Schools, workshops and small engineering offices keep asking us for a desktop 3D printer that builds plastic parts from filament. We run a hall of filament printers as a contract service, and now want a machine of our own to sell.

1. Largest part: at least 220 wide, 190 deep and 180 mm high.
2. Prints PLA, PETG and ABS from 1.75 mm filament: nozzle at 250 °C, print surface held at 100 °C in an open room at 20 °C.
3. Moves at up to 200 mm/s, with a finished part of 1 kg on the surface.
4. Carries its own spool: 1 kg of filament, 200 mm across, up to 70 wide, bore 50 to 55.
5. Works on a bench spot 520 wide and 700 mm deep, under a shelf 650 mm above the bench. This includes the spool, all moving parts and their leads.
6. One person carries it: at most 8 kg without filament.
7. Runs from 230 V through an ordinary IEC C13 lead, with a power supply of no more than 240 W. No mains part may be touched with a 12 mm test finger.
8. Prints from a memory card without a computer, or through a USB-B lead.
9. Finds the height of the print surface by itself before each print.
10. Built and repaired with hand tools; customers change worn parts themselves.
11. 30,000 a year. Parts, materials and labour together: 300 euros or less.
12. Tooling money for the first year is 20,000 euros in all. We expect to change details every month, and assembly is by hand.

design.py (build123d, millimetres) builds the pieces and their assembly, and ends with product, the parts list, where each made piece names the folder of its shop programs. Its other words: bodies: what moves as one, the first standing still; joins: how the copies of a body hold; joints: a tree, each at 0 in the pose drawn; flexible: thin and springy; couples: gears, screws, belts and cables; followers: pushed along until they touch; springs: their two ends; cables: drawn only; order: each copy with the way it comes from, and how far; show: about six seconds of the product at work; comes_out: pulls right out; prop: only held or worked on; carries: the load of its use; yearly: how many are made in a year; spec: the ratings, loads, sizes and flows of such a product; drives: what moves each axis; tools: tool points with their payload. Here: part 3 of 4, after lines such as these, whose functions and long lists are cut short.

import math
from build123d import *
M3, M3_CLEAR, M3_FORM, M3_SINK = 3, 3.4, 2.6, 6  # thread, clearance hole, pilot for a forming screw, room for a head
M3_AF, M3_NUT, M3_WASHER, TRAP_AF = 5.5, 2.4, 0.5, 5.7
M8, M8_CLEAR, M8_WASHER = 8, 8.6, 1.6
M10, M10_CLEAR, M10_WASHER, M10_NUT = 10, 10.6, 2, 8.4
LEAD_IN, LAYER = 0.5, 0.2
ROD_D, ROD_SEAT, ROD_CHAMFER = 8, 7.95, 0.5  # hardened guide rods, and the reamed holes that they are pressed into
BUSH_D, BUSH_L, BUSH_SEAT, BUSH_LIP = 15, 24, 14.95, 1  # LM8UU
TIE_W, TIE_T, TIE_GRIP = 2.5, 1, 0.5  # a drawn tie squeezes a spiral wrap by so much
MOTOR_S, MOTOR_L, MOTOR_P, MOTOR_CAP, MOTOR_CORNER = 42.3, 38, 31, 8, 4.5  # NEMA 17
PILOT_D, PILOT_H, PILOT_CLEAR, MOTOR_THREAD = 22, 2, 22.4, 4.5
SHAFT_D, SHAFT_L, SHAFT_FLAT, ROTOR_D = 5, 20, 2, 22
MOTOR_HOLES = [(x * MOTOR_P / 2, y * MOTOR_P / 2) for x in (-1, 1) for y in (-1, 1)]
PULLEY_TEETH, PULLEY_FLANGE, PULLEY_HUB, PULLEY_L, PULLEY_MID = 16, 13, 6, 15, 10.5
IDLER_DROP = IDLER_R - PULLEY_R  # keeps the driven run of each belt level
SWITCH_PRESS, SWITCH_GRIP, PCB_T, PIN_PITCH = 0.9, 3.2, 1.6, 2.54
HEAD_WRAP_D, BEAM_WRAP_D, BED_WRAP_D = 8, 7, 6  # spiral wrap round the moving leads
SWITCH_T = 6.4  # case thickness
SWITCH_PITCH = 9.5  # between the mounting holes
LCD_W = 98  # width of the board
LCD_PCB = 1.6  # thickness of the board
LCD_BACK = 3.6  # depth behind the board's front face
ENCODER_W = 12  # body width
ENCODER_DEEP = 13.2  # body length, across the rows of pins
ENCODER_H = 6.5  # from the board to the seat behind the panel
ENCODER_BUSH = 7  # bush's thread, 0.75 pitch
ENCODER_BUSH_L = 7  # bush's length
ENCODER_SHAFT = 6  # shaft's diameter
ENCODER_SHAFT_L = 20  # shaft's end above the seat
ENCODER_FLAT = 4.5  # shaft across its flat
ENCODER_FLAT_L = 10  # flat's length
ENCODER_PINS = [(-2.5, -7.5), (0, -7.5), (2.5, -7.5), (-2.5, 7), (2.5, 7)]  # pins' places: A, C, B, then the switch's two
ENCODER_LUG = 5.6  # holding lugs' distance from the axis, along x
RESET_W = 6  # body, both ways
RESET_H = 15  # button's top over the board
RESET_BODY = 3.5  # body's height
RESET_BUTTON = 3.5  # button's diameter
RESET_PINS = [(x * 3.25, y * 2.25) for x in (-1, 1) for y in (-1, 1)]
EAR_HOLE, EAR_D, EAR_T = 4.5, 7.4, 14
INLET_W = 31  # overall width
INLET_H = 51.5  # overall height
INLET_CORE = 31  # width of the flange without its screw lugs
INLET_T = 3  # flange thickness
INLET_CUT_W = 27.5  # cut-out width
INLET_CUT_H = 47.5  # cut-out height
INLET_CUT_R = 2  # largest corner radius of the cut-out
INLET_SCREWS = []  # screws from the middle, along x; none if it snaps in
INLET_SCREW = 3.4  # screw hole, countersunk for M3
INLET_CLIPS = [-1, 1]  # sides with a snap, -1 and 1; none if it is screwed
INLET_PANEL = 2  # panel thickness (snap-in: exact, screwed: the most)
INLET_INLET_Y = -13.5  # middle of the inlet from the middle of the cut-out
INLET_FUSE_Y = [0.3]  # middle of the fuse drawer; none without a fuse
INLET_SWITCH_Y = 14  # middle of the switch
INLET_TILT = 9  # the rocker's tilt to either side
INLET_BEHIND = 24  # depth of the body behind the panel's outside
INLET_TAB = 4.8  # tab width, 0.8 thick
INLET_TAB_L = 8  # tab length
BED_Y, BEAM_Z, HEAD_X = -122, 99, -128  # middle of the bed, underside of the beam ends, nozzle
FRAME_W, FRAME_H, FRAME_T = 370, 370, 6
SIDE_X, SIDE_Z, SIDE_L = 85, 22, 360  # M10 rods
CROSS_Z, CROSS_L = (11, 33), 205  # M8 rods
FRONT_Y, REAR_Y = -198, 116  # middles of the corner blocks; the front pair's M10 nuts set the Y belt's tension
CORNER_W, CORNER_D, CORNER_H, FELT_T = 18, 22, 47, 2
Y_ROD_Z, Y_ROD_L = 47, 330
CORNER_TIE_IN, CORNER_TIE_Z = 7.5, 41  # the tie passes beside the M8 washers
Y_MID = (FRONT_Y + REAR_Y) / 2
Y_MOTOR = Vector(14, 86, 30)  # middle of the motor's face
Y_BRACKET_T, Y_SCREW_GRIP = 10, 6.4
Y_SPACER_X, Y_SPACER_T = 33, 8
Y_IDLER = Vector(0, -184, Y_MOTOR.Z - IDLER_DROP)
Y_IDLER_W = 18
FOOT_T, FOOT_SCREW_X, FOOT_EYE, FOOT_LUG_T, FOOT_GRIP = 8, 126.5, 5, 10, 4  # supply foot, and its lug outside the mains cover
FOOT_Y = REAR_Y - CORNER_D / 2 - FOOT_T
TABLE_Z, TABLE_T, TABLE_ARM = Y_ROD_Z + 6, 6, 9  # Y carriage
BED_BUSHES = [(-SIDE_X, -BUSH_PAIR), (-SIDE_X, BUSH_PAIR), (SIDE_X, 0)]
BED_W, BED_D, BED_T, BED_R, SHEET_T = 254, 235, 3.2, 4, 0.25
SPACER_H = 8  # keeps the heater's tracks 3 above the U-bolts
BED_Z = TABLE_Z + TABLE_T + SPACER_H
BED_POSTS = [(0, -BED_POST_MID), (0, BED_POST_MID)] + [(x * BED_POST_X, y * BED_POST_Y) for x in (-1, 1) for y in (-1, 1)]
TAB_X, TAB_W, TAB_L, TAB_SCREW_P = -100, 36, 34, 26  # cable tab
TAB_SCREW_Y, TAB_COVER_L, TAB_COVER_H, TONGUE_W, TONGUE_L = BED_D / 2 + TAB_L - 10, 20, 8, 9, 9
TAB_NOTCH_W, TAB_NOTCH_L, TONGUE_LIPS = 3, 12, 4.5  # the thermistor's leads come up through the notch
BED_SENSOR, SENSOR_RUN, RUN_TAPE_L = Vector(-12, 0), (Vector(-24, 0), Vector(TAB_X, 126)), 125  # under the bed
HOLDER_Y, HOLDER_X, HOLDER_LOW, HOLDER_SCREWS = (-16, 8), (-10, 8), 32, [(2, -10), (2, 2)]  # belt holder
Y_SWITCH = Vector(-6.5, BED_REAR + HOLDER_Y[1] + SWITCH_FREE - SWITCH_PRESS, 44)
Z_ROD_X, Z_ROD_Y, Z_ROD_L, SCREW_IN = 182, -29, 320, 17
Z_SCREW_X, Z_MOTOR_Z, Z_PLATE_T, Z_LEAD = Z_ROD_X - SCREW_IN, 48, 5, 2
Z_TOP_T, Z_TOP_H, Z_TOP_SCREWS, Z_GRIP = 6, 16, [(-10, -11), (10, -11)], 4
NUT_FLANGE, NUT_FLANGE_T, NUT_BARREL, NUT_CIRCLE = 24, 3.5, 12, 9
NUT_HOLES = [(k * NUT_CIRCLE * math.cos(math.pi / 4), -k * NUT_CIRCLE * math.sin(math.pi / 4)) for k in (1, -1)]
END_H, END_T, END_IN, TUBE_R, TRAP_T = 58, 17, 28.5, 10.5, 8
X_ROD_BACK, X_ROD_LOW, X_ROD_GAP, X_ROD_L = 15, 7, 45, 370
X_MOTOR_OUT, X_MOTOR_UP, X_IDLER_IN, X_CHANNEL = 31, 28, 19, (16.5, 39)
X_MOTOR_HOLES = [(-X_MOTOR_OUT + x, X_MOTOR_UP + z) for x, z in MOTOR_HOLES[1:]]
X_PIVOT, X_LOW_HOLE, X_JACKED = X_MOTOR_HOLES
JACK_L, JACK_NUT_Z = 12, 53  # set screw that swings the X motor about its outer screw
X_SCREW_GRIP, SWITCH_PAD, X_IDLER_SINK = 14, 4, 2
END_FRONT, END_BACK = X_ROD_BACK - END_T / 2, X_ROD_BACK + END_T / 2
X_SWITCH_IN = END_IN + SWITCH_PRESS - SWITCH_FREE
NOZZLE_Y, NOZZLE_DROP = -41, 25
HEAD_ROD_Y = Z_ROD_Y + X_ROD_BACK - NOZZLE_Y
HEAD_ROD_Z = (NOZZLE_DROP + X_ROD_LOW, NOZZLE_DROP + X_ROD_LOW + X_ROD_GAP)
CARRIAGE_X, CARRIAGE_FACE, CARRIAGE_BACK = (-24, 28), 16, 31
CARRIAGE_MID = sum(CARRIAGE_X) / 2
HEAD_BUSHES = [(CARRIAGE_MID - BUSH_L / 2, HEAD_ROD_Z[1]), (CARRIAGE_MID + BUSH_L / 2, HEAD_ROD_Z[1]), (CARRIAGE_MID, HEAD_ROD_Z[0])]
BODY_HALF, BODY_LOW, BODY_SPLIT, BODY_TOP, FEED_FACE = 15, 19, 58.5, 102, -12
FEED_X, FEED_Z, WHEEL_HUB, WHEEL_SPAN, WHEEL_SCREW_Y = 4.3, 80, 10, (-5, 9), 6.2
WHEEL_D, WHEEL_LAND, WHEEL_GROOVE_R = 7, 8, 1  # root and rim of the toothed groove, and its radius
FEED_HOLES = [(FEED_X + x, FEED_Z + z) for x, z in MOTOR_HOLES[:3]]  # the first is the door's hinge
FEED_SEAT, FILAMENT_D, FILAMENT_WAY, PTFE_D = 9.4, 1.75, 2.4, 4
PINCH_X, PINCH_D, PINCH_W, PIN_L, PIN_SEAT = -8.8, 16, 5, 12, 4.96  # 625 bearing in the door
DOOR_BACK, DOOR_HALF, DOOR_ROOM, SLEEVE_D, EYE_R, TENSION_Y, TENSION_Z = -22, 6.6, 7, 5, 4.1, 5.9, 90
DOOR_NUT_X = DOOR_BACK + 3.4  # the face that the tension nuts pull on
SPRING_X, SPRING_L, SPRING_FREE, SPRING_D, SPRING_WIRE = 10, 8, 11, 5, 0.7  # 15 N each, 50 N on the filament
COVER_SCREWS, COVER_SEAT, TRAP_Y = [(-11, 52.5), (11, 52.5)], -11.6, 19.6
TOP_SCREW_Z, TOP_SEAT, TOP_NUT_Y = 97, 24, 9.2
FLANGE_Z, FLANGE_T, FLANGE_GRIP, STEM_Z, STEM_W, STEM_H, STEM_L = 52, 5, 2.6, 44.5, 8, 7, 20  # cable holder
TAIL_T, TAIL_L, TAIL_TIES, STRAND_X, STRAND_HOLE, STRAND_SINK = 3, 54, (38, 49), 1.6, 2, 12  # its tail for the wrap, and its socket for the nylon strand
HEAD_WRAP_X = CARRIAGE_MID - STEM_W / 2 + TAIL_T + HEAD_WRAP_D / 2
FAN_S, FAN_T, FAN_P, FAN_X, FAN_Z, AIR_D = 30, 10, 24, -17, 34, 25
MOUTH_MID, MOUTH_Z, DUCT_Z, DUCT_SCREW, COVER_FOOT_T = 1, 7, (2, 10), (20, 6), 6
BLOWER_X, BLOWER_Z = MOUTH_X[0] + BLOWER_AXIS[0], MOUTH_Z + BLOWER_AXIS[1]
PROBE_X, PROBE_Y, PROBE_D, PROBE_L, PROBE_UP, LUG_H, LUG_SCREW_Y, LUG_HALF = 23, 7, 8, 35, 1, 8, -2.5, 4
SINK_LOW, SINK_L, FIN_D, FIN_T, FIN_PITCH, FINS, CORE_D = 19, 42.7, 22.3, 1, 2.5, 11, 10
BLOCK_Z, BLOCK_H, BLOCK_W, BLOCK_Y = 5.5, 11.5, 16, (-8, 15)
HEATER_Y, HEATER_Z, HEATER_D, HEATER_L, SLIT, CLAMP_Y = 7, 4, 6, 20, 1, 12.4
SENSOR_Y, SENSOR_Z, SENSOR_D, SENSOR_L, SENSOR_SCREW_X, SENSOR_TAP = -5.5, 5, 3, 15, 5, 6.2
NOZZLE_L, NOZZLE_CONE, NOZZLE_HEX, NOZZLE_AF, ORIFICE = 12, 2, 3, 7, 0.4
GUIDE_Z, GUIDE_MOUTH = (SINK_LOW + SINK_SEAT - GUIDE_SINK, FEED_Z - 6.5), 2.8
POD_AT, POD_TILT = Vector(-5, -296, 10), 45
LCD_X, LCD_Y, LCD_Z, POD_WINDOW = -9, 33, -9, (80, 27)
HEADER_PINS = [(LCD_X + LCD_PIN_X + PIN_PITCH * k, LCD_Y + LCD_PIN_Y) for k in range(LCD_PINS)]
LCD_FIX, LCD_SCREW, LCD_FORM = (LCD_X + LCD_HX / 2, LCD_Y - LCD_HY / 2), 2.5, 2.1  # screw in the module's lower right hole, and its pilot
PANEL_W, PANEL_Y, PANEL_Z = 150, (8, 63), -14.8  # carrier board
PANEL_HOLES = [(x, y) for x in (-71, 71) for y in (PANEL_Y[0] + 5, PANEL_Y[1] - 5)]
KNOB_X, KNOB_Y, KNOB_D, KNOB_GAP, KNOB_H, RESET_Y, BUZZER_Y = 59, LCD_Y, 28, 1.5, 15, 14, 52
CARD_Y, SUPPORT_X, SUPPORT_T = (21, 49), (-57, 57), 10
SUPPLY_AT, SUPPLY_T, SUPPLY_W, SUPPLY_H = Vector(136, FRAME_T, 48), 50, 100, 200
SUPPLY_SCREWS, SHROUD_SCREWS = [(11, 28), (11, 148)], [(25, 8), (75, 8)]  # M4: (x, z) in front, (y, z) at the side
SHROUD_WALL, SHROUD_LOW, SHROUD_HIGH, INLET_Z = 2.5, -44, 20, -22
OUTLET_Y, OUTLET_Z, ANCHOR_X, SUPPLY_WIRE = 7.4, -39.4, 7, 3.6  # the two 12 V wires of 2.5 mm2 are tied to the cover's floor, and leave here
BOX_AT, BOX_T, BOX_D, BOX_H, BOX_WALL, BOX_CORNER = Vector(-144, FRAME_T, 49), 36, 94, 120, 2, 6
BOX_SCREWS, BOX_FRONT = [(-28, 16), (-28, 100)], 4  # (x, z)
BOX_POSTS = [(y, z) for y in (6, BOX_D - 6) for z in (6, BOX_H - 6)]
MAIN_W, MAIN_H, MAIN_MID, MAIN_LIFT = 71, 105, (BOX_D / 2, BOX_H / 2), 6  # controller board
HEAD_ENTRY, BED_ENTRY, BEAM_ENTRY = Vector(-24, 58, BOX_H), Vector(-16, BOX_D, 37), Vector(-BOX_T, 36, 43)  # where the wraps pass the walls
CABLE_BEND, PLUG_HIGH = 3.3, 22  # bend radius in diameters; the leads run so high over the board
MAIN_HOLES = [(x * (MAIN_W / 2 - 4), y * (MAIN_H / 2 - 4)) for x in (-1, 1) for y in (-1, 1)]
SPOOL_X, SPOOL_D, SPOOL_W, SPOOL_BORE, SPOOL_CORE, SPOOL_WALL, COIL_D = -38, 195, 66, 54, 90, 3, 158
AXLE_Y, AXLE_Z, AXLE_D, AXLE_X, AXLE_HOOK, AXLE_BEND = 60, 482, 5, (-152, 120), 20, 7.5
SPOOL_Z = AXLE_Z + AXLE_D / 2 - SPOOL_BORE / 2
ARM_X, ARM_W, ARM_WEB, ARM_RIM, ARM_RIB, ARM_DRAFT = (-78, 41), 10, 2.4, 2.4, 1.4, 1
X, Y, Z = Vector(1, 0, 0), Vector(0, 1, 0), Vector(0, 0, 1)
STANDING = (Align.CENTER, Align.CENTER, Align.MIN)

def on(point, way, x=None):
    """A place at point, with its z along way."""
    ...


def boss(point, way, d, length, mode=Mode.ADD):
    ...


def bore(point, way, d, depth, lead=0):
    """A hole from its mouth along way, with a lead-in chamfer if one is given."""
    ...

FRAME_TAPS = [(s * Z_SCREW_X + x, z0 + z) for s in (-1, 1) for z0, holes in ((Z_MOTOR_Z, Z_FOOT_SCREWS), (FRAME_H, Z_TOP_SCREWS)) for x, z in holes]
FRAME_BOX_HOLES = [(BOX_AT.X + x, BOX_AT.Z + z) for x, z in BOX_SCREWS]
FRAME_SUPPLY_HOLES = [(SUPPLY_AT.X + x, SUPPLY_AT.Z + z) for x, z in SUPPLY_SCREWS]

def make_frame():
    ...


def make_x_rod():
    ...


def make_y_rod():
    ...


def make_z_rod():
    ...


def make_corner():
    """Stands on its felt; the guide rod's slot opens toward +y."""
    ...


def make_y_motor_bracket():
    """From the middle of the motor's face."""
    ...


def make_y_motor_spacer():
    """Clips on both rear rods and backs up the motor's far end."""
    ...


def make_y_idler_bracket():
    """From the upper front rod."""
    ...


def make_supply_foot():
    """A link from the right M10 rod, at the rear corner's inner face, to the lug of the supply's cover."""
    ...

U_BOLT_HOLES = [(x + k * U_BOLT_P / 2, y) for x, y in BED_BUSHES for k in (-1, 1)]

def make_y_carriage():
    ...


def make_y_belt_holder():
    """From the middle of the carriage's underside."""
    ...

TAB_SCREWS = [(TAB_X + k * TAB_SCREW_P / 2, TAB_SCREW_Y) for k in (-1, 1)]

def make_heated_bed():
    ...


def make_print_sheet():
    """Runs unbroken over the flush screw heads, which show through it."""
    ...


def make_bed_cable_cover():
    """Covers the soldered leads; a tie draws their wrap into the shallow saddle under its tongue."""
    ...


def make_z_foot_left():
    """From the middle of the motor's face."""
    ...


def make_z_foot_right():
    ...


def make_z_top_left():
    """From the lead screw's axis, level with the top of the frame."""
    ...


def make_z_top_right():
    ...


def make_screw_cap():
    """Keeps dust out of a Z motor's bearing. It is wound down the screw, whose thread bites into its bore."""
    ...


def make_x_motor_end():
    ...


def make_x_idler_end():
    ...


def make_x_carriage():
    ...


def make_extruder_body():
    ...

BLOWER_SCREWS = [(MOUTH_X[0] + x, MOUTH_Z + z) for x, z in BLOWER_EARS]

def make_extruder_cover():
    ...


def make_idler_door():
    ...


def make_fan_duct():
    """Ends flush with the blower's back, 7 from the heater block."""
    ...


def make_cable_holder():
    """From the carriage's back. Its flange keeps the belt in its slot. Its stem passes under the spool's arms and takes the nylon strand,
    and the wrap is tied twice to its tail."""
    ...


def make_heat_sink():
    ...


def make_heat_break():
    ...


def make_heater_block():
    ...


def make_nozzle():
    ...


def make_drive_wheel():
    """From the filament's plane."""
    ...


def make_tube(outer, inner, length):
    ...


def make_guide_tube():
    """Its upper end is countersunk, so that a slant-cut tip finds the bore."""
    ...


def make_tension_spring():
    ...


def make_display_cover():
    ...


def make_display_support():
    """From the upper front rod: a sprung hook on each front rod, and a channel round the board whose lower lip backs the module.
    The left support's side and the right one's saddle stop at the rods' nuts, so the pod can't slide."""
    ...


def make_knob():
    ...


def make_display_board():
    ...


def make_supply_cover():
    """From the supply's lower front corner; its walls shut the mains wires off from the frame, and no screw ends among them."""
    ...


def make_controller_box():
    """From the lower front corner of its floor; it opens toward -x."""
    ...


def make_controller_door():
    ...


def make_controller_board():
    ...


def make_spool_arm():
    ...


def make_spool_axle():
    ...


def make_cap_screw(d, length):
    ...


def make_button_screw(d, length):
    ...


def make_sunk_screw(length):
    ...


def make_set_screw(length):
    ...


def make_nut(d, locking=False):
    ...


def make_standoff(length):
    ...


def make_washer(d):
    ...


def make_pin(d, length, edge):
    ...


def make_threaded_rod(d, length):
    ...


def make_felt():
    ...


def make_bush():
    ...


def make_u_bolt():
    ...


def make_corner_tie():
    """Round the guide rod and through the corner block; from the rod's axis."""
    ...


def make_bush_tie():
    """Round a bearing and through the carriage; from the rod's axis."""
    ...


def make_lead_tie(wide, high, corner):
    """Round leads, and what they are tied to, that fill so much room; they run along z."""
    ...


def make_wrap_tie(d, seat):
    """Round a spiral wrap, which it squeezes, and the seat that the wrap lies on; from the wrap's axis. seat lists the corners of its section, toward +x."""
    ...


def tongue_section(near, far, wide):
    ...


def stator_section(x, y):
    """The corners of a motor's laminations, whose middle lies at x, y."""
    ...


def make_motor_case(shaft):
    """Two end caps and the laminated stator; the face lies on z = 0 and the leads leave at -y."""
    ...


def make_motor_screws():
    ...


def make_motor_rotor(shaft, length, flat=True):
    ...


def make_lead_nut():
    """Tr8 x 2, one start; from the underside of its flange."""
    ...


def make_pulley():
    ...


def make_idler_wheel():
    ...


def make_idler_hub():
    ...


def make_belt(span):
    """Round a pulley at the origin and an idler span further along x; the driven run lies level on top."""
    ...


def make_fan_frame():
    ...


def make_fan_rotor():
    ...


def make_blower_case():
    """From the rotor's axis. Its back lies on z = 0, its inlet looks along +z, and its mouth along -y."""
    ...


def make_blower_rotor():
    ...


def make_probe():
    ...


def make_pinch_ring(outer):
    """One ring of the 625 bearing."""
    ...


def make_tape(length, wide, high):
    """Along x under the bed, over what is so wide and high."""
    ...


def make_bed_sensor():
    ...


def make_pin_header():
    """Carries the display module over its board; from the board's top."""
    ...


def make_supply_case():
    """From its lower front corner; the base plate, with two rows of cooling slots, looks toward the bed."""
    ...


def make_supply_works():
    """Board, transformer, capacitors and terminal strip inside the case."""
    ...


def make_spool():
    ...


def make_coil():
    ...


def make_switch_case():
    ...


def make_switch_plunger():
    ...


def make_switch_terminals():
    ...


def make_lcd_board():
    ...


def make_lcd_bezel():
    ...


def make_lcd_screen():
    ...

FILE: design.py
def make_lcd_chips():
    with BuildPart() as chips:
        with Locations((-LCD_W / 5, -2, -(LCD_PCB + LCD_BACK) / 2), (LCD_W / 5, -2, -(LCD_PCB + LCD_BACK) / 2)):
            Cylinder(8, LCD_BACK - LCD_PCB)  # bare chips under drops of epoxy
        fillet(chips.edges().group_by(Axis.Z)[0], 1.5)
    return chips.part


def make_encoder_body():
    down = (Align.CENTER, Align.CENTER, Align.MAX)
    with BuildPart() as body:
        Box(ENCODER_W - 0.8, ENCODER_DEEP, ENCODER_H, align=down)
        chamfer(body.edges().filter_by(Axis.Z), 0.8)
        Box(ENCODER_W, 9, 1, align=down)  # the steel frame, folded down at both sides
        with Locations(*[(s * (ENCODER_W / 2 - 0.3), 0, 0) for s in (-1, 1)]):
            Box(0.6, 5, ENCODER_H - 1, align=down)
        with Locations(*[(s * ENCODER_LUG, 0, -ENCODER_H + 2) for s in (-1, 1)]):
            Box(0.6, 2.1, 5, align=down)  # lugs through the board
        for x, y in ENCODER_PINS:
            side = math.copysign(1, y)
            with Locations((x, y - side * 1.3, -ENCODER_H + 1.5)):
                Box(0.8, 3, 0.4)
            with Locations((x, y, -ENCODER_H + 1.7)):
                Box(0.8, 0.4, 5.2, align=down)
        Cylinder(ENCODER_BUSH / 2, ENCODER_BUSH_L, align=(Align.CENTER, Align.CENTER, Align.MIN))
        chamfer(body.edges().group_by(Axis.Z)[-1], 0.4)
        with Locations((0, 0, -3)):
            Cylinder(2.55, ENCODER_BUSH_L + 3, align=(Align.CENTER, Align.CENTER, Align.MIN), mode=Mode.SUBTRACT)
    return body.part


def make_encoder_shaft():
    up, shoulder = (Align.CENTER, Align.CENTER, Align.MIN), ENCODER_BUSH_L + 0.55
    with BuildPart() as shaft:
        with Locations((0, 0, -2.4)):
            Cylinder(2.5, shoulder + 3, align=up)  # the neck that runs in the bush
        with Locations((0, 0, shoulder)):
            Cylinder(ENCODER_SHAFT / 2, ENCODER_SHAFT_L - shoulder, align=up)
        chamfer(shaft.edges().group_by(Axis.Z)[-1], 0.5)
        with Locations((0, ENCODER_FLAT - ENCODER_SHAFT / 2, ENCODER_SHAFT_L - ENCODER_FLAT_L)):
            Box(ENCODER_SHAFT, ENCODER_SHAFT, ENCODER_FLAT_L, align=(Align.CENTER, Align.MIN, Align.MIN), mode=Mode.SUBTRACT)
    return shaft.part


def make_reset_switch():
    """From the board's top."""
    with BuildPart() as switch:
        Box(RESET_W, RESET_W, RESET_BODY, align=STANDING)
        with Locations(*[(x, y, 1.3) for x, y in RESET_PINS]):
            Box(0.3, 0.7, 4.8, align=(Align.CENTER, Align.CENTER, Align.MAX))
            Box(0.8, 0.7, 0.3, align=(Align.CENTER, Align.CENTER, Align.MAX))
        bore((0, 0, RESET_BODY), -Z, RESET_BUTTON + 0.2, 1.3)
    return switch.part


def make_reset_button():
    with BuildPart() as button:
        boss((0, 0, RESET_H), -Z, RESET_BUTTON, RESET_H - RESET_BODY + 0.8)
        chamfer(button.edges().group_by(Axis.Z)[-1], 0.15)
    return button.part


def make_inlet_inlet():
    floor = INLET_T - 16.5  # the pins stand on it
    with BuildPart() as inlet:
        with BuildSketch():
            RectangleRounded(INLET_CORE, INLET_H, 2)
            for x in INLET_SCREWS:
                with Locations((x, 0)):
                    Circle(INLET_W / 2 - abs(x))
            make_hull()
        extrude(amount=INLET_T)
        with BuildSketch():
            RectangleRounded(INLET_CUT_W - 0.4, INLET_CUT_H - 0.4, INLET_CUT_R + 0.3)
        extrude(amount=-INLET_BEHIND)
        with BuildSketch(Plane.XY.offset(INLET_T)):
            with Locations((0, INLET_INLET_Y)):
                Polygon((-12.3, -8.3), (12.3, -8.3), (12.3, 3.3), (7.3, 8.3), (-7.3, 8.3), (-12.3, 3.3), align=None)
        extrude(amount=-16.5, mode=Mode.SUBTRACT)
        with Locations((-7, INLET_INLET_Y - 2, floor - 0.5), (7, INLET_INLET_Y - 2, floor - 0.5), (0, INLET_INLET_Y + 2, floor - 0.5)):
            Box(2, 4, 15.5, align=(Align.CENTER, Align.CENTER, Align.MIN))
        with Locations((-7, INLET_INLET_Y - 2, -INLET_BEHIND), (7, INLET_INLET_Y - 2, -INLET_BEHIND), (0, INLET_INLET_Y + 2, -INLET_BEHIND), *[(x, INLET_SWITCH_Y + y, -INLET_BEHIND) for x in (-4, 4) for y in (-3.5, 3.5)]):
            Box(0.8, INLET_TAB, 2 * INLET_TAB_L)
        with Locations((0, INLET_SWITCH_Y, INLET_T)):
            Box(19.2, 13, 18, mode=Mode.SUBTRACT)  # the rocker's well
        for x in INLET_SCREWS:
            with Locations((x, 0, INLET_T)):
                CounterSinkHole(INLET_SCREW / 2, 3.2)
        for side in INLET_CLIPS:  # snaps that spring out behind the panel
            with BuildSketch(Plane.XZ):
                Polygon((side * (INLET_CUT_W / 2 - 0.5), -INLET_PANEL - 0.1), (side * (INLET_CUT_W / 2 + 1), -INLET_PANEL - 0.1), (side * (INLET_CUT_W / 2 - 0.5), -INLET_PANEL - 7), align=None)
            extrude(amount=4, both=True)
        for y in INLET_FUSE_Y:
            with BuildSketch(Plane.XY.offset(INLET_T)):
                with Locations((0, y)):
                    Rectangle(24, 8)
                    Rectangle(23, 7, mode=Mode.SUBTRACT)
                with Locations((0, y - 3)):
                    Rectangle(7, 2)  # notch to pull the drawer out
            extrude(amount=-1.5, mode=Mode.SUBTRACT)
    return inlet.part


def make_inlet_rocker():
    with BuildPart() as rocker:
        with BuildSketch(Plane.XZ):
            Polygon((-8.8, 3.2), (0, 1.8), (8.8, 3.2), (8.2, -3), (-8.2, -3), align=None)
        extrude(amount=6.3, both=True)
    return rocker.part.moved(Location((0, INLET_SWITCH_Y, INLET_T - 1), (0, -INLET_TILT, 0)))


# ================================================================ places
BED = Vector(0, BED_Y, 0)
TABLE, BED_TOP = BED + Z * TABLE_Z, BED + Z * (BED_Z + BED_T)
ENDS = {s: Vector(s * Z_ROD_X, Z_ROD_Y, BEAM_Z) for s in (-1, 1)}
Z_FACES = {s: Vector(s * Z_SCREW_X, Z_ROD_Y, Z_MOTOR_Z) for s in (-1, 1)}
HEAD = Vector(HEAD_X, NOZZLE_Y, BEAM_Z - NOZZLE_DROP)
X_MOTOR = ENDS[-1] + (-X_MOTOR_OUT, END_BACK, X_MOTOR_UP)
X_PULLEY = ENDS[-1] + (-X_MOTOR_OUT, X_ROD_BACK, X_MOTOR_UP)
X_IDLER = ENDS[1] + (-X_IDLER_IN, X_ROD_BACK, X_MOTOR_UP - IDLER_DROP)
X_JACK = ENDS[-1] + (X_JACKED[0], X_ROD_BACK, 0)
MOTOR_TIE = X_MOTOR + (-11, 25.5, -(MOTOR_S + BEAM_WRAP_D) / 2)  # the beam's wrap is tied under the motor
X_SWITCH = ENDS[-1] + (X_SWITCH_IN, X_ROD_BACK, -SWITCH_PAD - SWITCH_T)
Y_PULLEY = Vector(0, Y_MOTOR.Y, Y_MOTOR.Z)
FEED, PINCH = HEAD + (FEED_X, 0, FEED_Z), HEAD + (PINCH_X, 0, FEED_Z)
FAN, BLOWER = HEAD + (FAN_X, 0, FAN_Z), HEAD + (BLOWER_X, -BODY_HALF, BLOWER_Z)
BLOCK = HEAD + Z * BLOCK_Z
DOOR_HINGE = HEAD + (FEED_HOLES[0][0], FEED_FACE, FEED_HOLES[0][1])
SPRING_SEATS = [HEAD + (SPRING_X, k * TENSION_Y, TENSION_Z) for k in (-1, 1)]
SPOOL = Vector(SPOOL_X, AXLE_Y, SPOOL_Z)
POD = Pos(POD_AT) * Rot(POD_TILT, 0, 0)
POD_OUT = Plane(POD).z_dir
ENCODER, LCD = POD * Pos(KNOB_X, KNOB_Y, PANEL_Z + PCB_T + ENCODER_H), POD * Pos(LCD_X, LCD_Y, LCD_Z)
RESET = POD * Pos(KNOB_X, RESET_Y, PANEL_Z + PCB_T)
MAIN = on(BOX_AT + (-BOX_WALL - MAIN_LIFT, *MAIN_MID), -X, -Y)
INLET = on(SUPPLY_AT + (SUPPLY_T / 2, SUPPLY_W + 0.2 + INLET_PANEL, INLET_Z), Y, Z)
CORNERS = [(s * SIDE_X, y) for y in (FRONT_Y, REAR_Y) for s in (-1, 1)]
MOTORS = [on(Y_MOTOR, -X, -Z), on(X_MOTOR, -Y), on(FEED + Y * FEED_FACE, Y, -Z)]  # Y, X, feed
Z_MOTORS = [on(Z_FACES[s], Z, Y * -s) for s in (-1, 1)]
PULLEYS = [on(Y_PULLEY + X * PULLEY_MID, -X, -Z), on(X_PULLEY - Y * PULLEY_MID, Y)]
IDLERS = [on(Y_IDLER, X), on(X_IDLER, Y)]
SWITCHES = [on(Y_SWITCH, Z, -X), on(X_SWITCH, Z, -Y)]
NUT_SCREWS = [(Z_FACES[s].X - s * x, Z_ROD_Y + y, s) for s in (-1, 1) for x, y in NUT_HOLES]
ROD_TIES = [(-130, -Z), (-65, -Z), (56, X), (78, X)]  # along the left side rod, and the side on which the leads lie
# faces that a washer and a nut bear on: front corner out and in, frame front and back, rear corner in and out
SIDE_SEATS = [(Vector(s * SIDE_X, y, SIDE_Z), Y * way) for s in (-1, 1) for y, way in (
    (FRONT_Y - CORNER_D / 2, -1), (FRONT_Y + CORNER_D / 2, 1), (0, -1), (FRAME_T, 1), (REAR_Y - CORNER_D / 2 - FOOT_T * (s > 0), -1), (REAR_Y + CORNER_D / 2, 1))]
CROSS_RODS = [(y, z) for y in (FRONT_Y, REAR_Y) for z in CROSS_Z]
CROSS_SEATS = ([(Vector(s * (SIDE_X + k * CORNER_W / 2), y, z), X * (s * k)) for k in (1, -1) for s in (-1, 1) for y, z in CROSS_RODS]
               + [(Vector(s * Y_IDLER_W / 2, FRONT_Y, CROSS_Z[1]), X * s) for s in (-1, 1)]
               + [(Vector(x, REAR_Y, z), X * s) for x, s in ((Y_MOTOR.X - Y_BRACKET_T, -1), (Y_MOTOR.X, 1)) for z in CROSS_Z])

if __name__ == "__main__":
    m3 = {length: make_cap_screw(M3, length) for length in (8, 10, 12, 16, 18, 20, 25, 35, 40)}
    anchored = OUTLET_Z + SUPPLY_WIRE / 2 - SHROUD_LOW
    switch_nut, rod_tie = make_nut(2), make_lead_tie(M10, M10 + 4, M10 / 2 - 0.01)
    nut, lock_nut, washer = make_nut(M3), make_nut(M3, locking=True), make_washer(M3)
    side_nut, side_washer, cross_nut, cross_washer = make_nut(M10), make_washer(M10), make_nut(M8), make_washer(M8)
    side_rod, cross_rod, x_rod, y_rod, z_rod = make_threaded_rod(M10, SIDE_L), make_threaded_rod(M8, CROSS_L), make_x_rod(), make_y_rod(), make_z_rod()
    corner, felt, corner_tie, bush, bush_tie, u_bolt = make_corner(), make_felt(), make_corner_tie(), make_bush(), make_bush_tie(), make_u_bolt()
    motor, rotor, motor_screws = make_motor_case(SHAFT_D), make_motor_rotor(SHAFT_D, SHAFT_L), make_motor_screws()
    z_motor, z_screw, lead_nut, screw_cap = make_motor_case(ROD_D), make_motor_rotor(ROD_D, Z_ROD_L, flat=False), make_lead_nut(), make_screw_cap()
    pulley, pulley_screw, idler_hub, idler_wheel = make_pulley(), make_set_screw(4), make_idler_hub(), make_idler_wheel()
    switch, plunger, terminals, switch_screw = make_switch_case(), make_switch_plunger(), make_switch_terminals(), make_cap_screw(2, 12)
    spacer, bed_screw, spacer_screw, spring = make_standoff(SPACER_H), make_sunk_screw(6), make_sunk_screw(10), make_tension_spring()
    stem_tie = make_wrap_tie(HEAD_WRAP_D, tongue_section(HEAD_WRAP_D / 2, HEAD_WRAP_D / 2 + TAIL_T, STEM_H))
    tongue_tie = make_wrap_tie(BED_WRAP_D, tongue_section(TONGUE_LIPS - BED_WRAP_D / 2, TAB_COVER_H - BED_WRAP_D / 2, TONGUE_W))
    motor_tie = make_wrap_tie(BEAM_WRAP_D, stator_section(X_MOTOR.X - MOTOR_TIE.X, X_MOTOR.Z - MOTOR_TIE.Z))
    support, arm, supply_screw, shroud_screw = make_display_support(), make_spool_arm(), make_button_screw(4, 10), make_button_screw(4, 8)

    assembly = Compound(children=[
        Location() * make_frame(),  # Frame-1
        *[on((s * SIDE_X, Y_MID + SIDE_L / 2, SIDE_Z), Y) * side_rod for s in (-1, 1)],  # Side rod
        *[on(p, way) * side_washer for p, way in SIDE_SEATS],  # Side washer
        *[on(p + way * M10_WASHER, way) * side_nut for p, way in SIDE_SEATS],  # Side nut
        *[on((s * SIDE_X, FRAME_T + M10_WASHER + M10_NUT, SIDE_Z), Y) * side_nut for s in (-1, 1)],  # Jam nut
        *[on((CROSS_L / 2, y, z), X) * cross_rod for y, z in CROSS_RODS],  # Cross rod
        *[on(p, way) * cross_washer for p, way in CROSS_SEATS],  # Cross washer
        *[on(p + way * M8_WASHER, way) * cross_nut for p, way in CROSS_SEATS],  # Cross nut
        *[Location((x, y, FELT_T), (0, 0, 180 * (y > 0))) * corner for x, y in CORNERS],  # Corner
        *[Pos(x, y, 0) * felt for x, y in CORNERS],  # Felt
        *[Location((x, y - math.copysign(CORNER_TIE_IN, y), Y_ROD_Z), (0, 0, 180 * (x > 0))) * corner_tie for x, y in CORNERS],  # Corner tie
        *[on((s * SIDE_X, Y_MID - Y_ROD_L / 2, Y_ROD_Z), Y) * y_rod for s in (-1, 1)],  # Y rod

        Pos(Y_MOTOR) * make_y_motor_bracket(),  # Y motor bracket-1
        Pos(Y_SPACER_X, REAR_Y, CROSS_Z[0]) * make_y_motor_spacer(),  # Y motor spacer-1
        Pos(0, FRONT_Y, CROSS_Z[1]) * make_y_idler_bracket(),  # Y idler bracket-1
        Pos(SIDE_X, FOOT_Y + FOOT_T, SIDE_Z) * make_supply_foot(),  # Supply foot-1

        *[place * motor for place in MOTORS],  # Motor
        *[place * rotor for place in MOTORS],  # Motor rotor
        *[place * motor_screws for place in MOTORS],  # Motor case screws
        *[place * pulley for place in PULLEYS],  # Pulley
        *[place * on((SHAFT_FLAT + 4, 0, PULLEY_HUB / 2), X) * pulley_screw for place in PULLEYS],  # Pulley screw
        *[place * idler_hub for place in IDLERS],  # Idler hub
        *[place * idler_wheel for place in IDLERS],  # Idler wheel
        *[on(Y_IDLER + X * (k * Y_IDLER_W / 2), X * k) * washer for k in (-1, 1)],  # Idler washer
        on(Y_IDLER + X * (Y_IDLER_W / 2 + M3_WASHER), X) * m3[25],  # Y idler screw-1
        on(X_IDLER - Y * (END_T / 2 - X_IDLER_SINK), -Y) * m3[18],  # X idler screw-1
        on(Y_IDLER - X * (Y_IDLER_W / 2 + M3_WASHER), -X) * lock_nut,  # Idler nut-1
        on(X_IDLER + Y * (END_T / 2 - X_IDLER_SINK), Y) * lock_nut,  # Idler nut-2
        on(Y_PULLEY, -X, -Y) * make_belt(Y_PULLEY.Y - Y_IDLER.Y),  # Y belt-1
        on(X_PULLEY, -Y) * make_belt(X_IDLER.X - X_PULLEY.X),  # X belt-1
        *[on(Y_MOTOR + (-Y_SCREW_GRIP, MOTOR_P / 2, k * MOTOR_P / 2), -X) * m3[10] for k in (-1, 1)],  # Y motor screw
        *[on(ENDS[-1] + (x, END_BACK - X_SCREW_GRIP, z), -Y) * m3[18] for x, z in X_MOTOR_HOLES],  # X motor screw
        Pos(X_JACK + Z * (X_JACKED[1] + M3 / 2 + JACK_L)) * make_set_screw(JACK_L),  # Jack screw-1
        on(X_JACK + Z * JACK_NUT_Z, -Z, Y) * nut,  # Jack nut-1
        on(MOTOR_TIE, -Y) * motor_tie,  # Motor tie-1
        *[place * switch for place in SWITCHES],  # Switch
        *[place * plunger for place in SWITCHES],  # Switch plunger
        *[place * terminals for place in SWITCHES],  # Switch terminals
        *[Pos(Y_SWITCH + (k * SWITCH_PITCH / 2, 0, SWITCH_T)) * switch_screw for k in (-1, 1)],  # Switch screw
        *[on(X_SWITCH + Y * (k * SWITCH_PITCH / 2), -Z) * switch_screw for k in (-1, 1)],  # Switch screw
        *[on(Y_SWITCH + (k * SWITCH_PITCH / 2, 0, -SWITCH_GRIP), -Z, Y) * switch_nut for k in (-1, 1)],  # Switch nut
        *[Pos(X_SWITCH + (0, k * SWITCH_PITCH / 2, SWITCH_T + SWITCH_GRIP)) * switch_nut for k in (-1, 1)],  # Switch nut
        *[on(Vector(-SIDE_X, y, SIDE_Z) + way * 2, Y, way.cross(Y)) * rod_tie for y, way in ROD_TIES],  # Rod tie

        Pos(TABLE) * make_y_carriage(),  # Y carriage-1
        *[on(BED + (x, y - BUSH_L / 2, Y_ROD_Z), Y) * bush for x, y in BED_BUSHES],  # Y bearing
        *[Pos(BED + (x, y, Y_ROD_Z)) * u_bolt for x, y in BED_BUSHES],  # U bolt
        *[Pos(TABLE + (x, y, TABLE_T)) * lock_nut for x, y in U_BOLT_HOLES],  # U bolt nut
        Pos(TABLE) * make_y_belt_holder(),  # Y belt holder-1
        *[Pos(TABLE + (x, y, TABLE_T)) * m3[12] for x, y in HOLDER_SCREWS],  # Holder screw
        *[on(TABLE + (x, y, -3), -Z) * nut for x, y in HOLDER_SCREWS],  # Holder nut
        *[Pos(TABLE + (x, y, TABLE_T)) * spacer for x, y in BED_POSTS],  # Bed spacer
        Pos(BED + Z * BED_Z) * make_heated_bed(),  # Heated bed-1
        *[Pos(BED_TOP + (x, y, 0)) * bed_screw for x, y in BED_POSTS],  # Bed screw
        *[on(TABLE + (x, y, 0), -Z) * spacer_screw for x, y in BED_POSTS],  # Spacer screw
        Pos(BED_TOP) * make_print_sheet(),  # Print sheet-1
        Pos(BED + BED_SENSOR + Z * BED_Z) * make_bed_sensor(),  # Bed thermistor-1
        on(BED + (SENSOR_RUN[0] + SENSOR_RUN[1]) / 2 + Z * BED_Z, Z, SENSOR_RUN[1] - SENSOR_RUN[0]) * make_tape(RUN_TAPE_L, 2.4, 1),  # Lead tape-1
        Pos(BED_TOP + (TAB_X, TAB_SCREW_Y, 0)) * make_bed_cable_cover(),  # Bed cable cover-1
        *[on(BED + (x, y, BED_Z), -Z) * m3[10] for x, y in TAB_SCREWS],  # Tab screw
        on(BED_TOP + (TAB_X, TAB_SCREW_Y + (TAB_COVER_L + TONGUE_L) / 2, BED_WRAP_D / 2), Y, Z) * tongue_tie,  # Tongue tie-1

        Pos(Z_FACES[-1]) * make_z_foot_left(),  # Z foot left-1
        Pos(Z_FACES[1]) * make_z_foot_right(),  # Z foot right-1
        Pos(-Z_SCREW_X, Z_ROD_Y, FRAME_H) * make_z_top_left(),  # Z top left-1
        Pos(Z_SCREW_X, Z_ROD_Y, FRAME_H) * make_z_top_right(),  # Z top right-1
        *[on((x, -Z_GRIP, z), -Y) * m3[10] for x, z in FRAME_TAPS],  # Frame screw
        *[place * z_motor for place in Z_MOTORS],  # Z motor
        *[place * z_screw for place in Z_MOTORS],  # Z lead screw
        *[place * motor_screws for place in Z_MOTORS],  # Z motor case screws
        *[Pos(Z_FACES[s] + (x, y, Z_PLATE_T)) * m3[8] for s in (-1, 1) for x, y in MOTOR_HOLES],  # Z motor screw
        *[Pos(Z_FACES[s] + Z * (PILOT_H + 0.5)) * screw_cap for s in (-1, 1)],  # Screw cap
        *[Pos(s * Z_ROD_X, Z_ROD_Y, Z_MOTOR_Z) * z_rod for s in (-1, 1)],  # Z rod

        Pos(ENDS[-1]) * make_x_motor_end(),  # X motor end-1
        Pos(ENDS[1]) * make_x_idler_end(),  # X idler end-1
        *[Pos(ENDS[s] + Z * z) * bush for s in (-1, 1) for z in (BUSH_LIP, END_H - BUSH_L)],  # Z bearing
        *[Location((s * Z_SCREW_X, Z_ROD_Y, BEAM_Z + END_H), (0, 0, 90 * (s > 0))) * lead_nut for s in (-1, 1)],  # Lead nut
        *[Pos(x, y, BEAM_Z + END_H + NUT_FLANGE_T) * m3[16] for x, y, s in NUT_SCREWS],  # Lead nut screw
        *[on((x, y, BEAM_Z + END_H - TRAP_T), -Z, (1, s, 0)) * nut for x, y, s in NUT_SCREWS],  # Beam nut
        *[on((-X_ROD_L / 2, X_PULLEY.Y, HEAD.Z + z), X) * x_rod for z in HEAD_ROD_Z],  # X rod

        Pos(HEAD) * make_x_carriage(),  # X carriage-1
        *[on(HEAD + (x - BUSH_L / 2, HEAD_ROD_Y, z), X) * bush for x, z in HEAD_BUSHES],  # X bearing
        *[Pos(HEAD + (x, HEAD_ROD_Y, z)) * bush_tie for x, z in HEAD_BUSHES],  # Bearing tie
        *[on(HEAD + (x, TRAP_Y, z), Y) * nut for x, z in COVER_SCREWS],  # Carriage nut
        on(HEAD + (CARRIAGE_MID, CARRIAGE_FACE + 3, FLANGE_Z), -Y) * nut,  # Carriage nut-3
        Pos(HEAD + (CARRIAGE_MID, CARRIAGE_BACK, FLANGE_Z)) * make_cable_holder(),  # Cable holder-1
        on(HEAD + (CARRIAGE_MID, CARRIAGE_BACK + FLANGE_GRIP, FLANGE_Z), Y) * m3[18],  # Cable holder screw-1
        *[on(HEAD + (HEAD_WRAP_X, CARRIAGE_BACK + y, STEM_Z), Y, -X) * stem_tie for y in TAIL_TIES],  # Stem tie
        Pos(HEAD) * make_extruder_body(),  # Extruder body-1
        Pos(HEAD) * make_extruder_cover(),  # Extruder cover-1
        *[on(HEAD + (x, COVER_SEAT, z), -Y) * m3[35] for x, z in COVER_SCREWS],  # Cover screw
        on(HEAD + (0, TOP_SEAT, TOP_SCREW_Z), Y) * m3[16],  # Body screw-1
        on(HEAD + (0, TOP_NUT_Y + M3_NUT, TOP_SCREW_Z), -Y, Z) * nut,  # Body nut-1
        *[on(HEAD + (x, FEED_SEAT, z), Y) * m3[25] for x, z in FEED_HOLES],  # Feed motor screw
        on(FEED, Y, -Z) * make_drive_wheel(),  # Drive wheel-1
        on(FEED + (0, WHEEL_SCREW_Y, -SHAFT_FLAT - 3), -Z) * make_set_screw(3),  # Wheel screw-1
        Pos(HEAD) * make_idler_door(),  # Idler door-1
        on(DOOR_HINGE, Y) * make_tube(SLEEVE_D, 3.2, DOOR_ROOM - FEED_FACE),  # Hinge sleeve-1
        on(PINCH - Y * (PIN_L / 2), Y) * make_pin(5, PIN_L, 0.5),  # Door pin-1
        on(PINCH - Y * (PINCH_W / 2), Y) * make_pinch_ring(outer=False),  # Door bearing inner-1
        on(PINCH - Y * (PINCH_W / 2), Y) * make_pinch_ring(outer=True),  # Door bearing outer-1
        *[on(HEAD + (DOOR_NUT_X, k * TENSION_Y, TENSION_Z), -X, Z) * nut for k in (-1, 1)],  # Door nut
        *[on(seat, X) * spring for seat in SPRING_SEATS],  # Tension spring
        *[on(seat + X * SPRING_L, X) * m3[40] for seat in SPRING_SEATS],  # Tension screw
        Pos(HEAD + Z * SINK_LOW) * make_heat_sink(),  # Heat sink-1
        Pos(HEAD + Z * NOZZLE_L) * make_heat_break(),  # Heat break-1
        Pos(BLOCK) * make_heater_block(),  # Heater block-1
        Pos(HEAD) * make_nozzle(),  # Nozzle-1
        on(BLOCK + (HEATER_L / 2, HEATER_Y, HEATER_Z), -X) * make_pin(HEATER_D, HEATER_L, 0.3),  # Heater-1
        on(BLOCK + (SENSOR_L / 2, SENSOR_Y, SENSOR_Z), -X) * make_pin(SENSOR_D, SENSOR_L, 0.2),  # Nozzle thermistor-1
        on(BLOCK + (0, CLAMP_Y, 0), -Z) * make_button_screw(M3, 10),  # Heater screw-1
        on(BLOCK + (SENSOR_SCREW_X, SENSOR_Y, SENSOR_Z - SENSOR_D / 2 - 3), -Z) * make_set_screw(3),  # Thermistor screw-1
        Pos(HEAD + Z * GUIDE_Z[0]) * make_guide_tube(),  # Guide tube-1
        on(FAN, -X, Z) * make_fan_frame(),  # Fan-1
        on(FAN, -X, Z) * make_fan_rotor(),  # Fan rotor-1
        *[on(FAN + (-FAN_T, y * FAN_P / 2, z * FAN_P / 2), -X) * m3[16] for y in (-1, 1) for z in (-1, 1)],  # Fan screw
        on(BLOWER, -Y) * make_blower_case(),  # Blower-1
        on(BLOWER, -Y) * make_blower_rotor(),  # Blower rotor-1
        *[on(HEAD + (x, -BODY_HALF - EAR_T, z), -Y) * m3[20] for x, z in (*BLOWER_SCREWS, DUCT_SCREW)],  # Blower screw
        Pos(HEAD) * make_fan_duct(),  # Fan duct-1
        Pos(HEAD + (PROBE_X, PROBE_Y, PROBE_UP)) * make_probe(),  # Probe-1
        on(HEAD + (PROBE_X + LUG_HALF, LUG_SCREW_Y, BODY_LOW + LUG_H / 2), X) * m3[12],  # Probe screw-1
        on(HEAD + (PROBE_X - LUG_HALF, LUG_SCREW_Y, BODY_LOW + LUG_H / 2), -X) * nut,  # Probe nut-1

        POD * make_display_cover(),  # Display cover-1
        POD * Pos(0, 0, PANEL_Z) * make_display_board(),  # Display board-1
        LCD * make_lcd_board(),  # LCD board-1
        LCD * make_lcd_bezel(),  # LCD bezel-1
        LCD * make_lcd_screen(),  # LCD screen-1
        LCD * make_lcd_chips(),  # LCD chips-1
        POD * Pos((HEADER_PINS[0][0] + HEADER_PINS[-1][0]) / 2, HEADER_PINS[0][1], PANEL_Z + PCB_T) * make_pin_header(),  # Pin header-1
        ENCODER * make_encoder_body(),  # Encoder-1
        ENCODER * make_encoder_shaft(),  # Encoder shaft-1
        RESET * make_reset_switch(),  # Reset switch-1
        RESET * make_reset_button(),  # Reset button-1
        POD * Pos(KNOB_X, KNOB_Y, KNOB_GAP) * make_knob(),  # Knob-1
        *[POD * on((x, y, PANEL_Z), -Z) * m3[8] for x, y in PANEL_HOLES],  # Display screw
        POD * on((*LCD_FIX, LCD_Z - LCD_PCB), -Z) * make_cap_screw(LCD_SCREW, 8),  # Module screw-1
        *[Pos(POD_AT.X + x, FRONT_Y, CROSS_Z[1]) * support for x in SUPPORT_X],  # Display support

        Pos(SUPPLY_AT) * make_supply_case(),  # Supply-1
        Pos(SUPPLY_AT) * make_supply_works(),  # Supply works-1
        *[on((x, 0, z), -Y) * supply_screw for x, z in FRAME_SUPPLY_HOLES],  # Supply screw
        Pos(SUPPLY_AT) * make_supply_cover(),  # Supply cover-1
        *[on(SUPPLY_AT + (-SHROUD_WALL, y, z), -X) * shroud_screw for y, z in SHROUD_SCREWS],  # Supply cover screw
        on((FOOT_SCREW_X, FOOT_Y + FOOT_T, SIDE_Z), Y) * m3[16],  # Foot screw-1
        on((FOOT_SCREW_X, FOOT_Y - FOOT_GRIP, SIDE_Z), -Y, Z) * nut,  # Foot nut-1
        INLET * make_inlet_inlet(),  # Inlet-1
        INLET * make_inlet_rocker(),  # Rocker-1
        Pos(BOX_AT) * make_controller_box(),  # Controller box-1
        *[on((x, 0, z), -Y) * m3[12] for x, z in FRAME_BOX_HOLES],  # Box screw
        *[on((x, FRAME_T + BOX_FRONT - 2, z), Y) * nut for x, z in FRAME_BOX_HOLES],  # Box nut
        MAIN * make_controller_board(),  # Controller board-1
        *[MAIN * Pos(x, y, PCB_T) * m3[8] for x, y in MAIN_HOLES],  # Board screw
        Pos(BOX_AT - X * BOX_T) * make_controller_door(),  # Controller door-1
        *[on(BOX_AT + (-BOX_T - BOX_WALL, y, z), -X) * m3[10] for y, z in BOX_POSTS],  # Door screw
        on(BOX_AT + HEAD_ENTRY - Z * (BOX_WALL + TIE_W / 2), -Z, Y) * make_lead_tie(HEAD_WRAP_D, HEAD_WRAP_D, HEAD_WRAP_D / 2 - 0.01),  # Head wrap tie-1
        on(BOX_AT + BED_ENTRY - Y * (BOX_WALL + TIE_W / 2), -Y, -Z) * make_lead_tie(BED_WRAP_D, BED_WRAP_D, BED_WRAP_D / 2 - 0.01),  # Bed wrap tie-1
        on(BOX_AT + BEAM_ENTRY + X * (TIE_W / 2), X, -Y) * make_lead_tie(BEAM_WRAP_D, BEAM_WRAP_D, BEAM_WRAP_D / 2 - 0.01),  # Beam wrap tie-1
        on(SUPPLY_AT + (ANCHOR_X, OUTLET_Y, SHROUD_LOW + anchored / 2), X, Z) * make_lead_tie(anchored, 2 * SUPPLY_WIRE, 0.05),  # Supply tie-1

        *[Pos(x, 0, FRAME_H) * arm for x in ARM_X],  # Spool arm
        Pos(AXLE_X[0], AXLE_Y, AXLE_Z) * make_spool_axle(),  # Spool axle-1
        on(SPOOL, X) * make_spool(),  # Spool-1
        on(SPOOL, X) * make_coil(),  # Filament coil-1
    ])


# ================================================================ product
ORANGE, BLACK = "#ff6a0a plastic", "black plastic"
STEPPER = "NEMA 17 stepper motor 42 x 38, D shaft 5, 0.4 N m, 1 A"
Z_STEPPER = "lead screw stepper motor NEMA 17, 42 x 38, Tr8 x 2, 320 long, 0.4 N m, 1 A"
PULLEY = "timing pulley GT2, 16 teeth, 6 mm belt, bore 5"
IDLER = "belt idler for 6 mm belt, ball bearing 623 in a flanged housing"
BUSH = {"bought": "linear ball bush 8 x 15 x 24, standard, 274 N", "material": "bearing steel", "finish": "ground steel", "grams": 16}
SWITCH = "subminiature microswitch 20 x 10 x 6.4, 5 A 250 V, solder"
TIE = {"bought": "cable tie 2.5 x 100, nylon, 80 N", "material": "pa66", "finish": BLACK, "grams": 0.3, "flexible": True}
FAN_UNIT, BLOWER_UNIT = "axial fan 30 x 30 x 10 with brushless motor, 12 V 1 W, 7 m3/h", "radial blower fan 50 x 50 x 15 with brushless motor, 12 V 1.8 W"
LCD_UNIT, ENCODER_UNIT = "character or graphic LCD module 2004, 20 x 4, 98 x 60, 5 V", "rotary encoder 11 mm, 20 detents, 20 pulses, shaft 20, push switch"
RESET_UNIT = "tactile switch 6 x 6 x 15, through-hole, 1.6 N"
SUPPLY = "enclosed power supply 230 V to 12 V 240 W, 20 A, fanless, 200 x 100 x 50"
INLET_UNIT, REEL = "IEC appliance inlet with switch and fuse, C14, 10 A, snap-in, 2 mm", "spool of PLA filament 1.75, 195 across"
SCREW_FREE, SCREW_OUT = 12 * 360, 100 * 360


def named(name, *numbers):
    return [f"{name}-{n}" for n in numbers]


def every(name, count):
    return named(name, *range(1, count + 1))


def thread(male, d, pitch, start, end):
    return {"male": male, "d": d, "pitch": pitch, "from": list(start), "to": list(end)}


def printed(folder, finish=ORANGE, material="ABS"):
    return {"folder": folder, "material": material, "finish": finish}


def forming(length, d=M3, pitch=0.5):
    """A socket screw that forms its own thread in a printed pilot hole."""
    return {"bought": f"thread-forming socket screw {d} x {length}", "material": "steel", "finish": "zinc steel", "threads": [thread(True, d, -pitch, (0, 0, 0), (0, 0, -length))]}


def put(copies, way=None, travel=40, **more):
    return {"put": [copies] if isinstance(copies, str) else copies, **({"from": way, "travel": travel} if way else {}), **more}


def group(name, *steps):
    return {"group": name, "steps": list(steps)}


def spins(name, carrier, at, axis, **more):
    return {"name": name, "type": "hinge", "on": carrier, "moves": name, "at": at, "axis": axis, **more}


def printing(seconds, fed, **axes):
    return {"move": {**axes, "feed": fed, "pinch roller": -fed * WHEEL_D / PINCH_D, "fan": 5 * fed, "blower": 4 * fed}, "seconds": seconds}


def side_steps(n):
    """One M10 rod with its nuts, washers and corners; n is 0 on the left and 1 on the right."""
    seat = lambda name, k, way: put(f"{name}-{6 * n + k}", way, SIDE_L)
    return group(("left side", "right side")[n], put(f"Side rod-{n + 1}"),
                 seat("Side washer", 4, Y), seat("Side nut", 4, Y), put(f"Jam nut-{n + 1}", Y, SIDE_L), seat("Side nut", 5, Y), seat("Side washer", 5, Y), *[put("Supply foot-1", Y, 60)] * n,
                 put(f"Corner-{n + 3}", Y), seat("Side washer", 6, Y), seat("Side nut", 6, Y),
                 seat("Side washer", 3, -Y), seat("Side nut", 3, -Y), seat("Side nut", 2, -Y), seat("Side washer", 2, -Y),
                 put(f"Corner-{n + 1}", -Y), seat("Side washer", 1, -Y), seat("Side nut", 1, -Y), put(named("Felt", n + 1, n + 3), -Z, 10))


def cross_steps(numbers, way, nut_first=False):
    return [put(named(name, *numbers), way, CROSS_L) for name in ("Cross washer", "Cross nut")[::-1 if nut_first else 1]]


def motor_unit(n):
    return put([f"Motor-{n}", f"Motor rotor-{n}", f"Motor case screws-{n}"])


def idler_unit(n, way):
    return put([f"Idler hub-{n}", f"Idler wheel-{n}"], way)


def end_steps(n, end, s):
    """Bearings and lead nut of one beam end."""
    return [put(end), put(f"Z bearing-{2 * n - 1}", -Z), put(f"Z bearing-{2 * n}", Z), put(f"Beam nut-{2 * n}", Vector(-s, -1, 0).normalized(), 35),
            put(f"Lead nut-{n}", Z), put(named("Lead nut screw", 2 * n - 1, 2 * n), Z), put(f"Beam nut-{2 * n - 1}", -Z, 60)]


ORDER = [
    side_steps(0), side_steps(1),
    group("rear rods", put("Y motor bracket-1"), put(named("Cross rod", 3, 4), X, CROSS_L), *cross_steps((19, 20), -X), *cross_steps((21, 22), X),
          *cross_steps((11, 12), -X, True), *cross_steps((15, 16), X, True), put("Y motor spacer-1", -Y, 30)),
    group("upper front rod", put("Cross rod-2"), put("Y idler bracket-1", X, CROSS_L), *cross_steps((17,), -X), *cross_steps((18,), X), *cross_steps((10,), -X, True), *cross_steps((14,), X, True)),
    group("lower front rod", put("Cross rod-1"), *cross_steps((9,), -X, True), *cross_steps((13,), X, True)),
    group("y motor", motor_unit(1), put("Pulley-1", -X), put("Pulley screw-1", -Z, 15)),
    group("bed", put("Heated bed-1"), put(every("Bed spacer", 6), -Z), put(every("Bed screw", 6), Z), put("Print sheet-1", Z), put(["Bed thermistor-1", "Lead tape-1"], -Z),
          put("Bed cable cover-1", Z), put(every("Tab screw", 2), -Z), put("Tongue tie-1", in_place="tied")),
    group("y carriage", put("Y carriage-1"), put(every("Y bearing", 3), -Z), put(every("U bolt", 3), -Z), put(every("U bolt nut", 6), Z),
          group("belt holder", put("Y belt holder-1"), put(every("Holder nut", 2), X, 20)), put("@belt holder", -Z), put(every("Holder screw", 2), Z),
          put("@bed", Z), put(every("Spacer screw", 6), -Z), put(every("Y rod", 2), Y, Y_ROD_L)),
    group("base", put("@left side"), put("@rear rods", X), put("@lower front rod", X), put("@upper front rod", X), put("@right side", X),
          *cross_steps((1, 2, 3, 4), -X), *cross_steps((5, 6, 7, 8), X),
          idler_unit(1, Y), put("Idler washer-2", X, 20), put("Y idler screw-1", X), put("Idler washer-1", -X, 20), put("Idler nut-1", -X, 20),
          put("@y motor", path=[[22, 0, 0], [0, 0, 60]]), put(every("Y motor screw", 2), -X, 20),
          put(named("Switch nut", 1, 2), path=[[0, 0, -LAYER], [0, 10, 0]]), put(["Switch-1", "Switch plunger-1", "Switch terminals-1"], Z), put(named("Switch screw", 1, 2), Z),
          put("@y carriage", Z, 60), put(every("Corner tie", 4), in_place="tied"), put("Y belt-1", in_place="wound")),
    put("Frame-1"),
    put("@base", path=[[0, 0, 32], [0, -220, 0]]),
    put(["Z foot left-1", "Z foot right-1"], -Y, 60), put(named("Frame screw", 1, 2, 3, 6, 7, 8), -Y, 60),
    put(["Z motor-1", "Z lead screw-1", "Z motor case screws-1"], -Z, 340), put(["Z motor-2", "Z lead screw-2", "Z motor case screws-2"], -Z, 340),
    put(every("Z motor screw", 8), Z), put(every("Screw cap", 2), Z, 330),
    group("controller", put("Controller box-1"), put(every("Box nut", 2), Y, 10), put("Controller board-1", -X, 50), put(every("Board screw", 4), -X, 50)),
    put("@controller", Y, 60), put(every("Box screw", 2), -Y), put(["Head wrap tie-1", "Bed wrap tie-1", "Beam wrap tie-1"], in_place="tied"),
    put("Controller door-1", -X), put(every("Door screw", 4), -X),
    group("x motor", motor_unit(2), put("Pulley-2", -Y), put("Pulley screw-2", X, 15)),
    group("idler end", *end_steps(2, "X idler end-1", 1), idler_unit(2, -X), put("Idler nut-2", Y), put("X idler screw-1", -Y)),
    group("hot end", put("Heater block-1"), put("Nozzle-1", -Z), put("Heat break-1", Z), put("Heat sink-1", Z), put(["Heater-1", "Nozzle thermistor-1"], -X),
          put(["Heater screw-1", "Thermistor screw-1"], -Z), put("Guide tube-1", Z)),
    group("feed motor", motor_unit(3), put("Drive wheel-1", Y), put("Wheel screw-1", -Z, 15)),
    group("door", put("Idler door-1"), put(["Door bearing inner-1", "Door bearing outer-1"], X), put("Door pin-1", Y), put(every("Door nut", 2), Z), put("Hinge sleeve-1", Y)),
    group("extruder", put("Extruder body-1"), put("Body nut-1", Z), put("Probe-1", -Z, 50), put("Probe screw-1", X), put("Probe nut-1", -X, 50), put("@hot end", -Y, 60),
          put("@feed motor", -Y), put("@door", -X), put(every("Feed motor screw", 3), Y),
          put(every("Tension spring", 2), X), put(every("Tension screw", 2), X, 60), put("Extruder cover-1", -Y, 70), put(["Fan-1", "Fan rotor-1"], -X), put(every("Fan screw", 4), -X)),
    group("carriage", put("X carriage-1"), put(named("Carriage nut", 1, 2), Y), put("Carriage nut-3", -Y)),
    group("beam", *end_steps(1, "X motor end-1", -1), put("Jack nut-1", Y, 20), put("@x motor", Y), put(every("X motor screw", 3), -Y), put("Jack screw-1", Z, 20),
          put(named("Switch nut", 3, 4), path=[[0, 0, LAYER], [15, 0, 0]]), put(["Switch-2", "Switch plunger-2", "Switch terminals-2"], -Z), put(named("Switch screw", 3, 4), -Z),
          put(every("X rod", 2), X, 60), put(named("X bearing", 1, 3), X, X_ROD_L), put("X bearing-2", X, X_ROD_L), put("@idler end", X, 60),
          put("@carriage", -Y, 60), put(every("Bearing tie", 3), in_place="tied"), put("X belt-1", in_place="wound"),
          put("@extruder", -Y, 60), put("Body screw-1", Y), put(every("Cover screw", 2), -Y, 80),
          put(["Blower-1", "Blower rotor-1"], -Y, 50), put("Fan duct-1", -Z), put(every("Blower screw", 3), -Y, 50)),
    put("@beam", Z, 320), put(every("Z rod", 2), Z, 330),
    put(["Z top left-1", "Z top right-1"], Z), put(named("Frame screw", 4, 5, 9, 10), -Y, 60),
    put("Cable holder-1", path=[[0, 2, 0], [30, 0, 0], [0, 60, 0]]), put("Cable holder screw-1", Y, 60), put([*every("Stem tie", 2), "Motor tie-1"], in_place="tied"),
    group("panel", put("Display board-1"), put("Pin header-1", POD_OUT), put(["LCD board-1", "LCD bezel-1", "LCD screen-1", "LCD chips-1"], POD_OUT), put(["Encoder-1", "Encoder shaft-1"], POD_OUT),
          put(["Reset switch-1", "Reset button-1"], POD_OUT), put("Display support-1", -X), put("Display support-2", X), put("Display cover-1", POD_OUT, 50), put([*every("Display screw", 4), "Module screw-1"], -POD_OUT), put("Knob-1", POD_OUT)),
    put("@panel", path=[[0, 0, 10], [0, -120, 0]]), put(every("Rod tie", 4), in_place="tied"),
    group("supply cover", put("Supply cover-1"), put(["Inlet-1", "Rocker-1"], Y, 50), put("Foot nut-1", Z, 50), put("Supply tie-1", in_place="tied")),
    group("supply", put(["Supply-1", "Supply works-1"]), put("@supply cover", -Z), put(every("Supply cover screw", 2), -X)),
    put("@supply", X, 70), put(every("Supply screw", 2), -Y), put("Foot screw-1", Y, 30),
    put(every("Spool arm", 2), Z, 70), put(["Spool-1", "Filament coil-1"], Y, 220), put("Spool axle-1", X, 290),
]


def laid(body, d, *points):
    """Points and directions of a lead that runs straight between these corners and rounds each of them."""
    points = [Vector(p) for p in points]
    ways = [(b - a).normalized() for a, b in zip(points, points[1:])]
    marks = [(points[0], ways[0])]
    for corner, before, after in zip(points[1:], ways, ways[1:]):
        reach = CABLE_BEND * d * math.tan(math.radians(before.get_angle(after)) / 2)
        marks += [(corner - before * reach, before), (corner + after * reach, after)]
    return [[body, point, way] for point, way in marks + [(points[-1], ways[-1])]]


def cable(d, finish, *stretches):
    """A stretch is a body and the corners that are fast to it, or a list of points and directions; between two stretches the cable hangs free."""
    return {"d": d, "finish": finish, "through": [mark for part in stretches for mark in (part if isinstance(part, list) else laid(part[0], d, *part[1:]))]}


def inside(wrap, offset=(0, 0, 0)):
    """The way of a spiral wrap, or of a lead that lies so far off its middle."""
    return [[body, Vector(point) + offset, Vector(way).normalized()] for body, point, way in wrap]
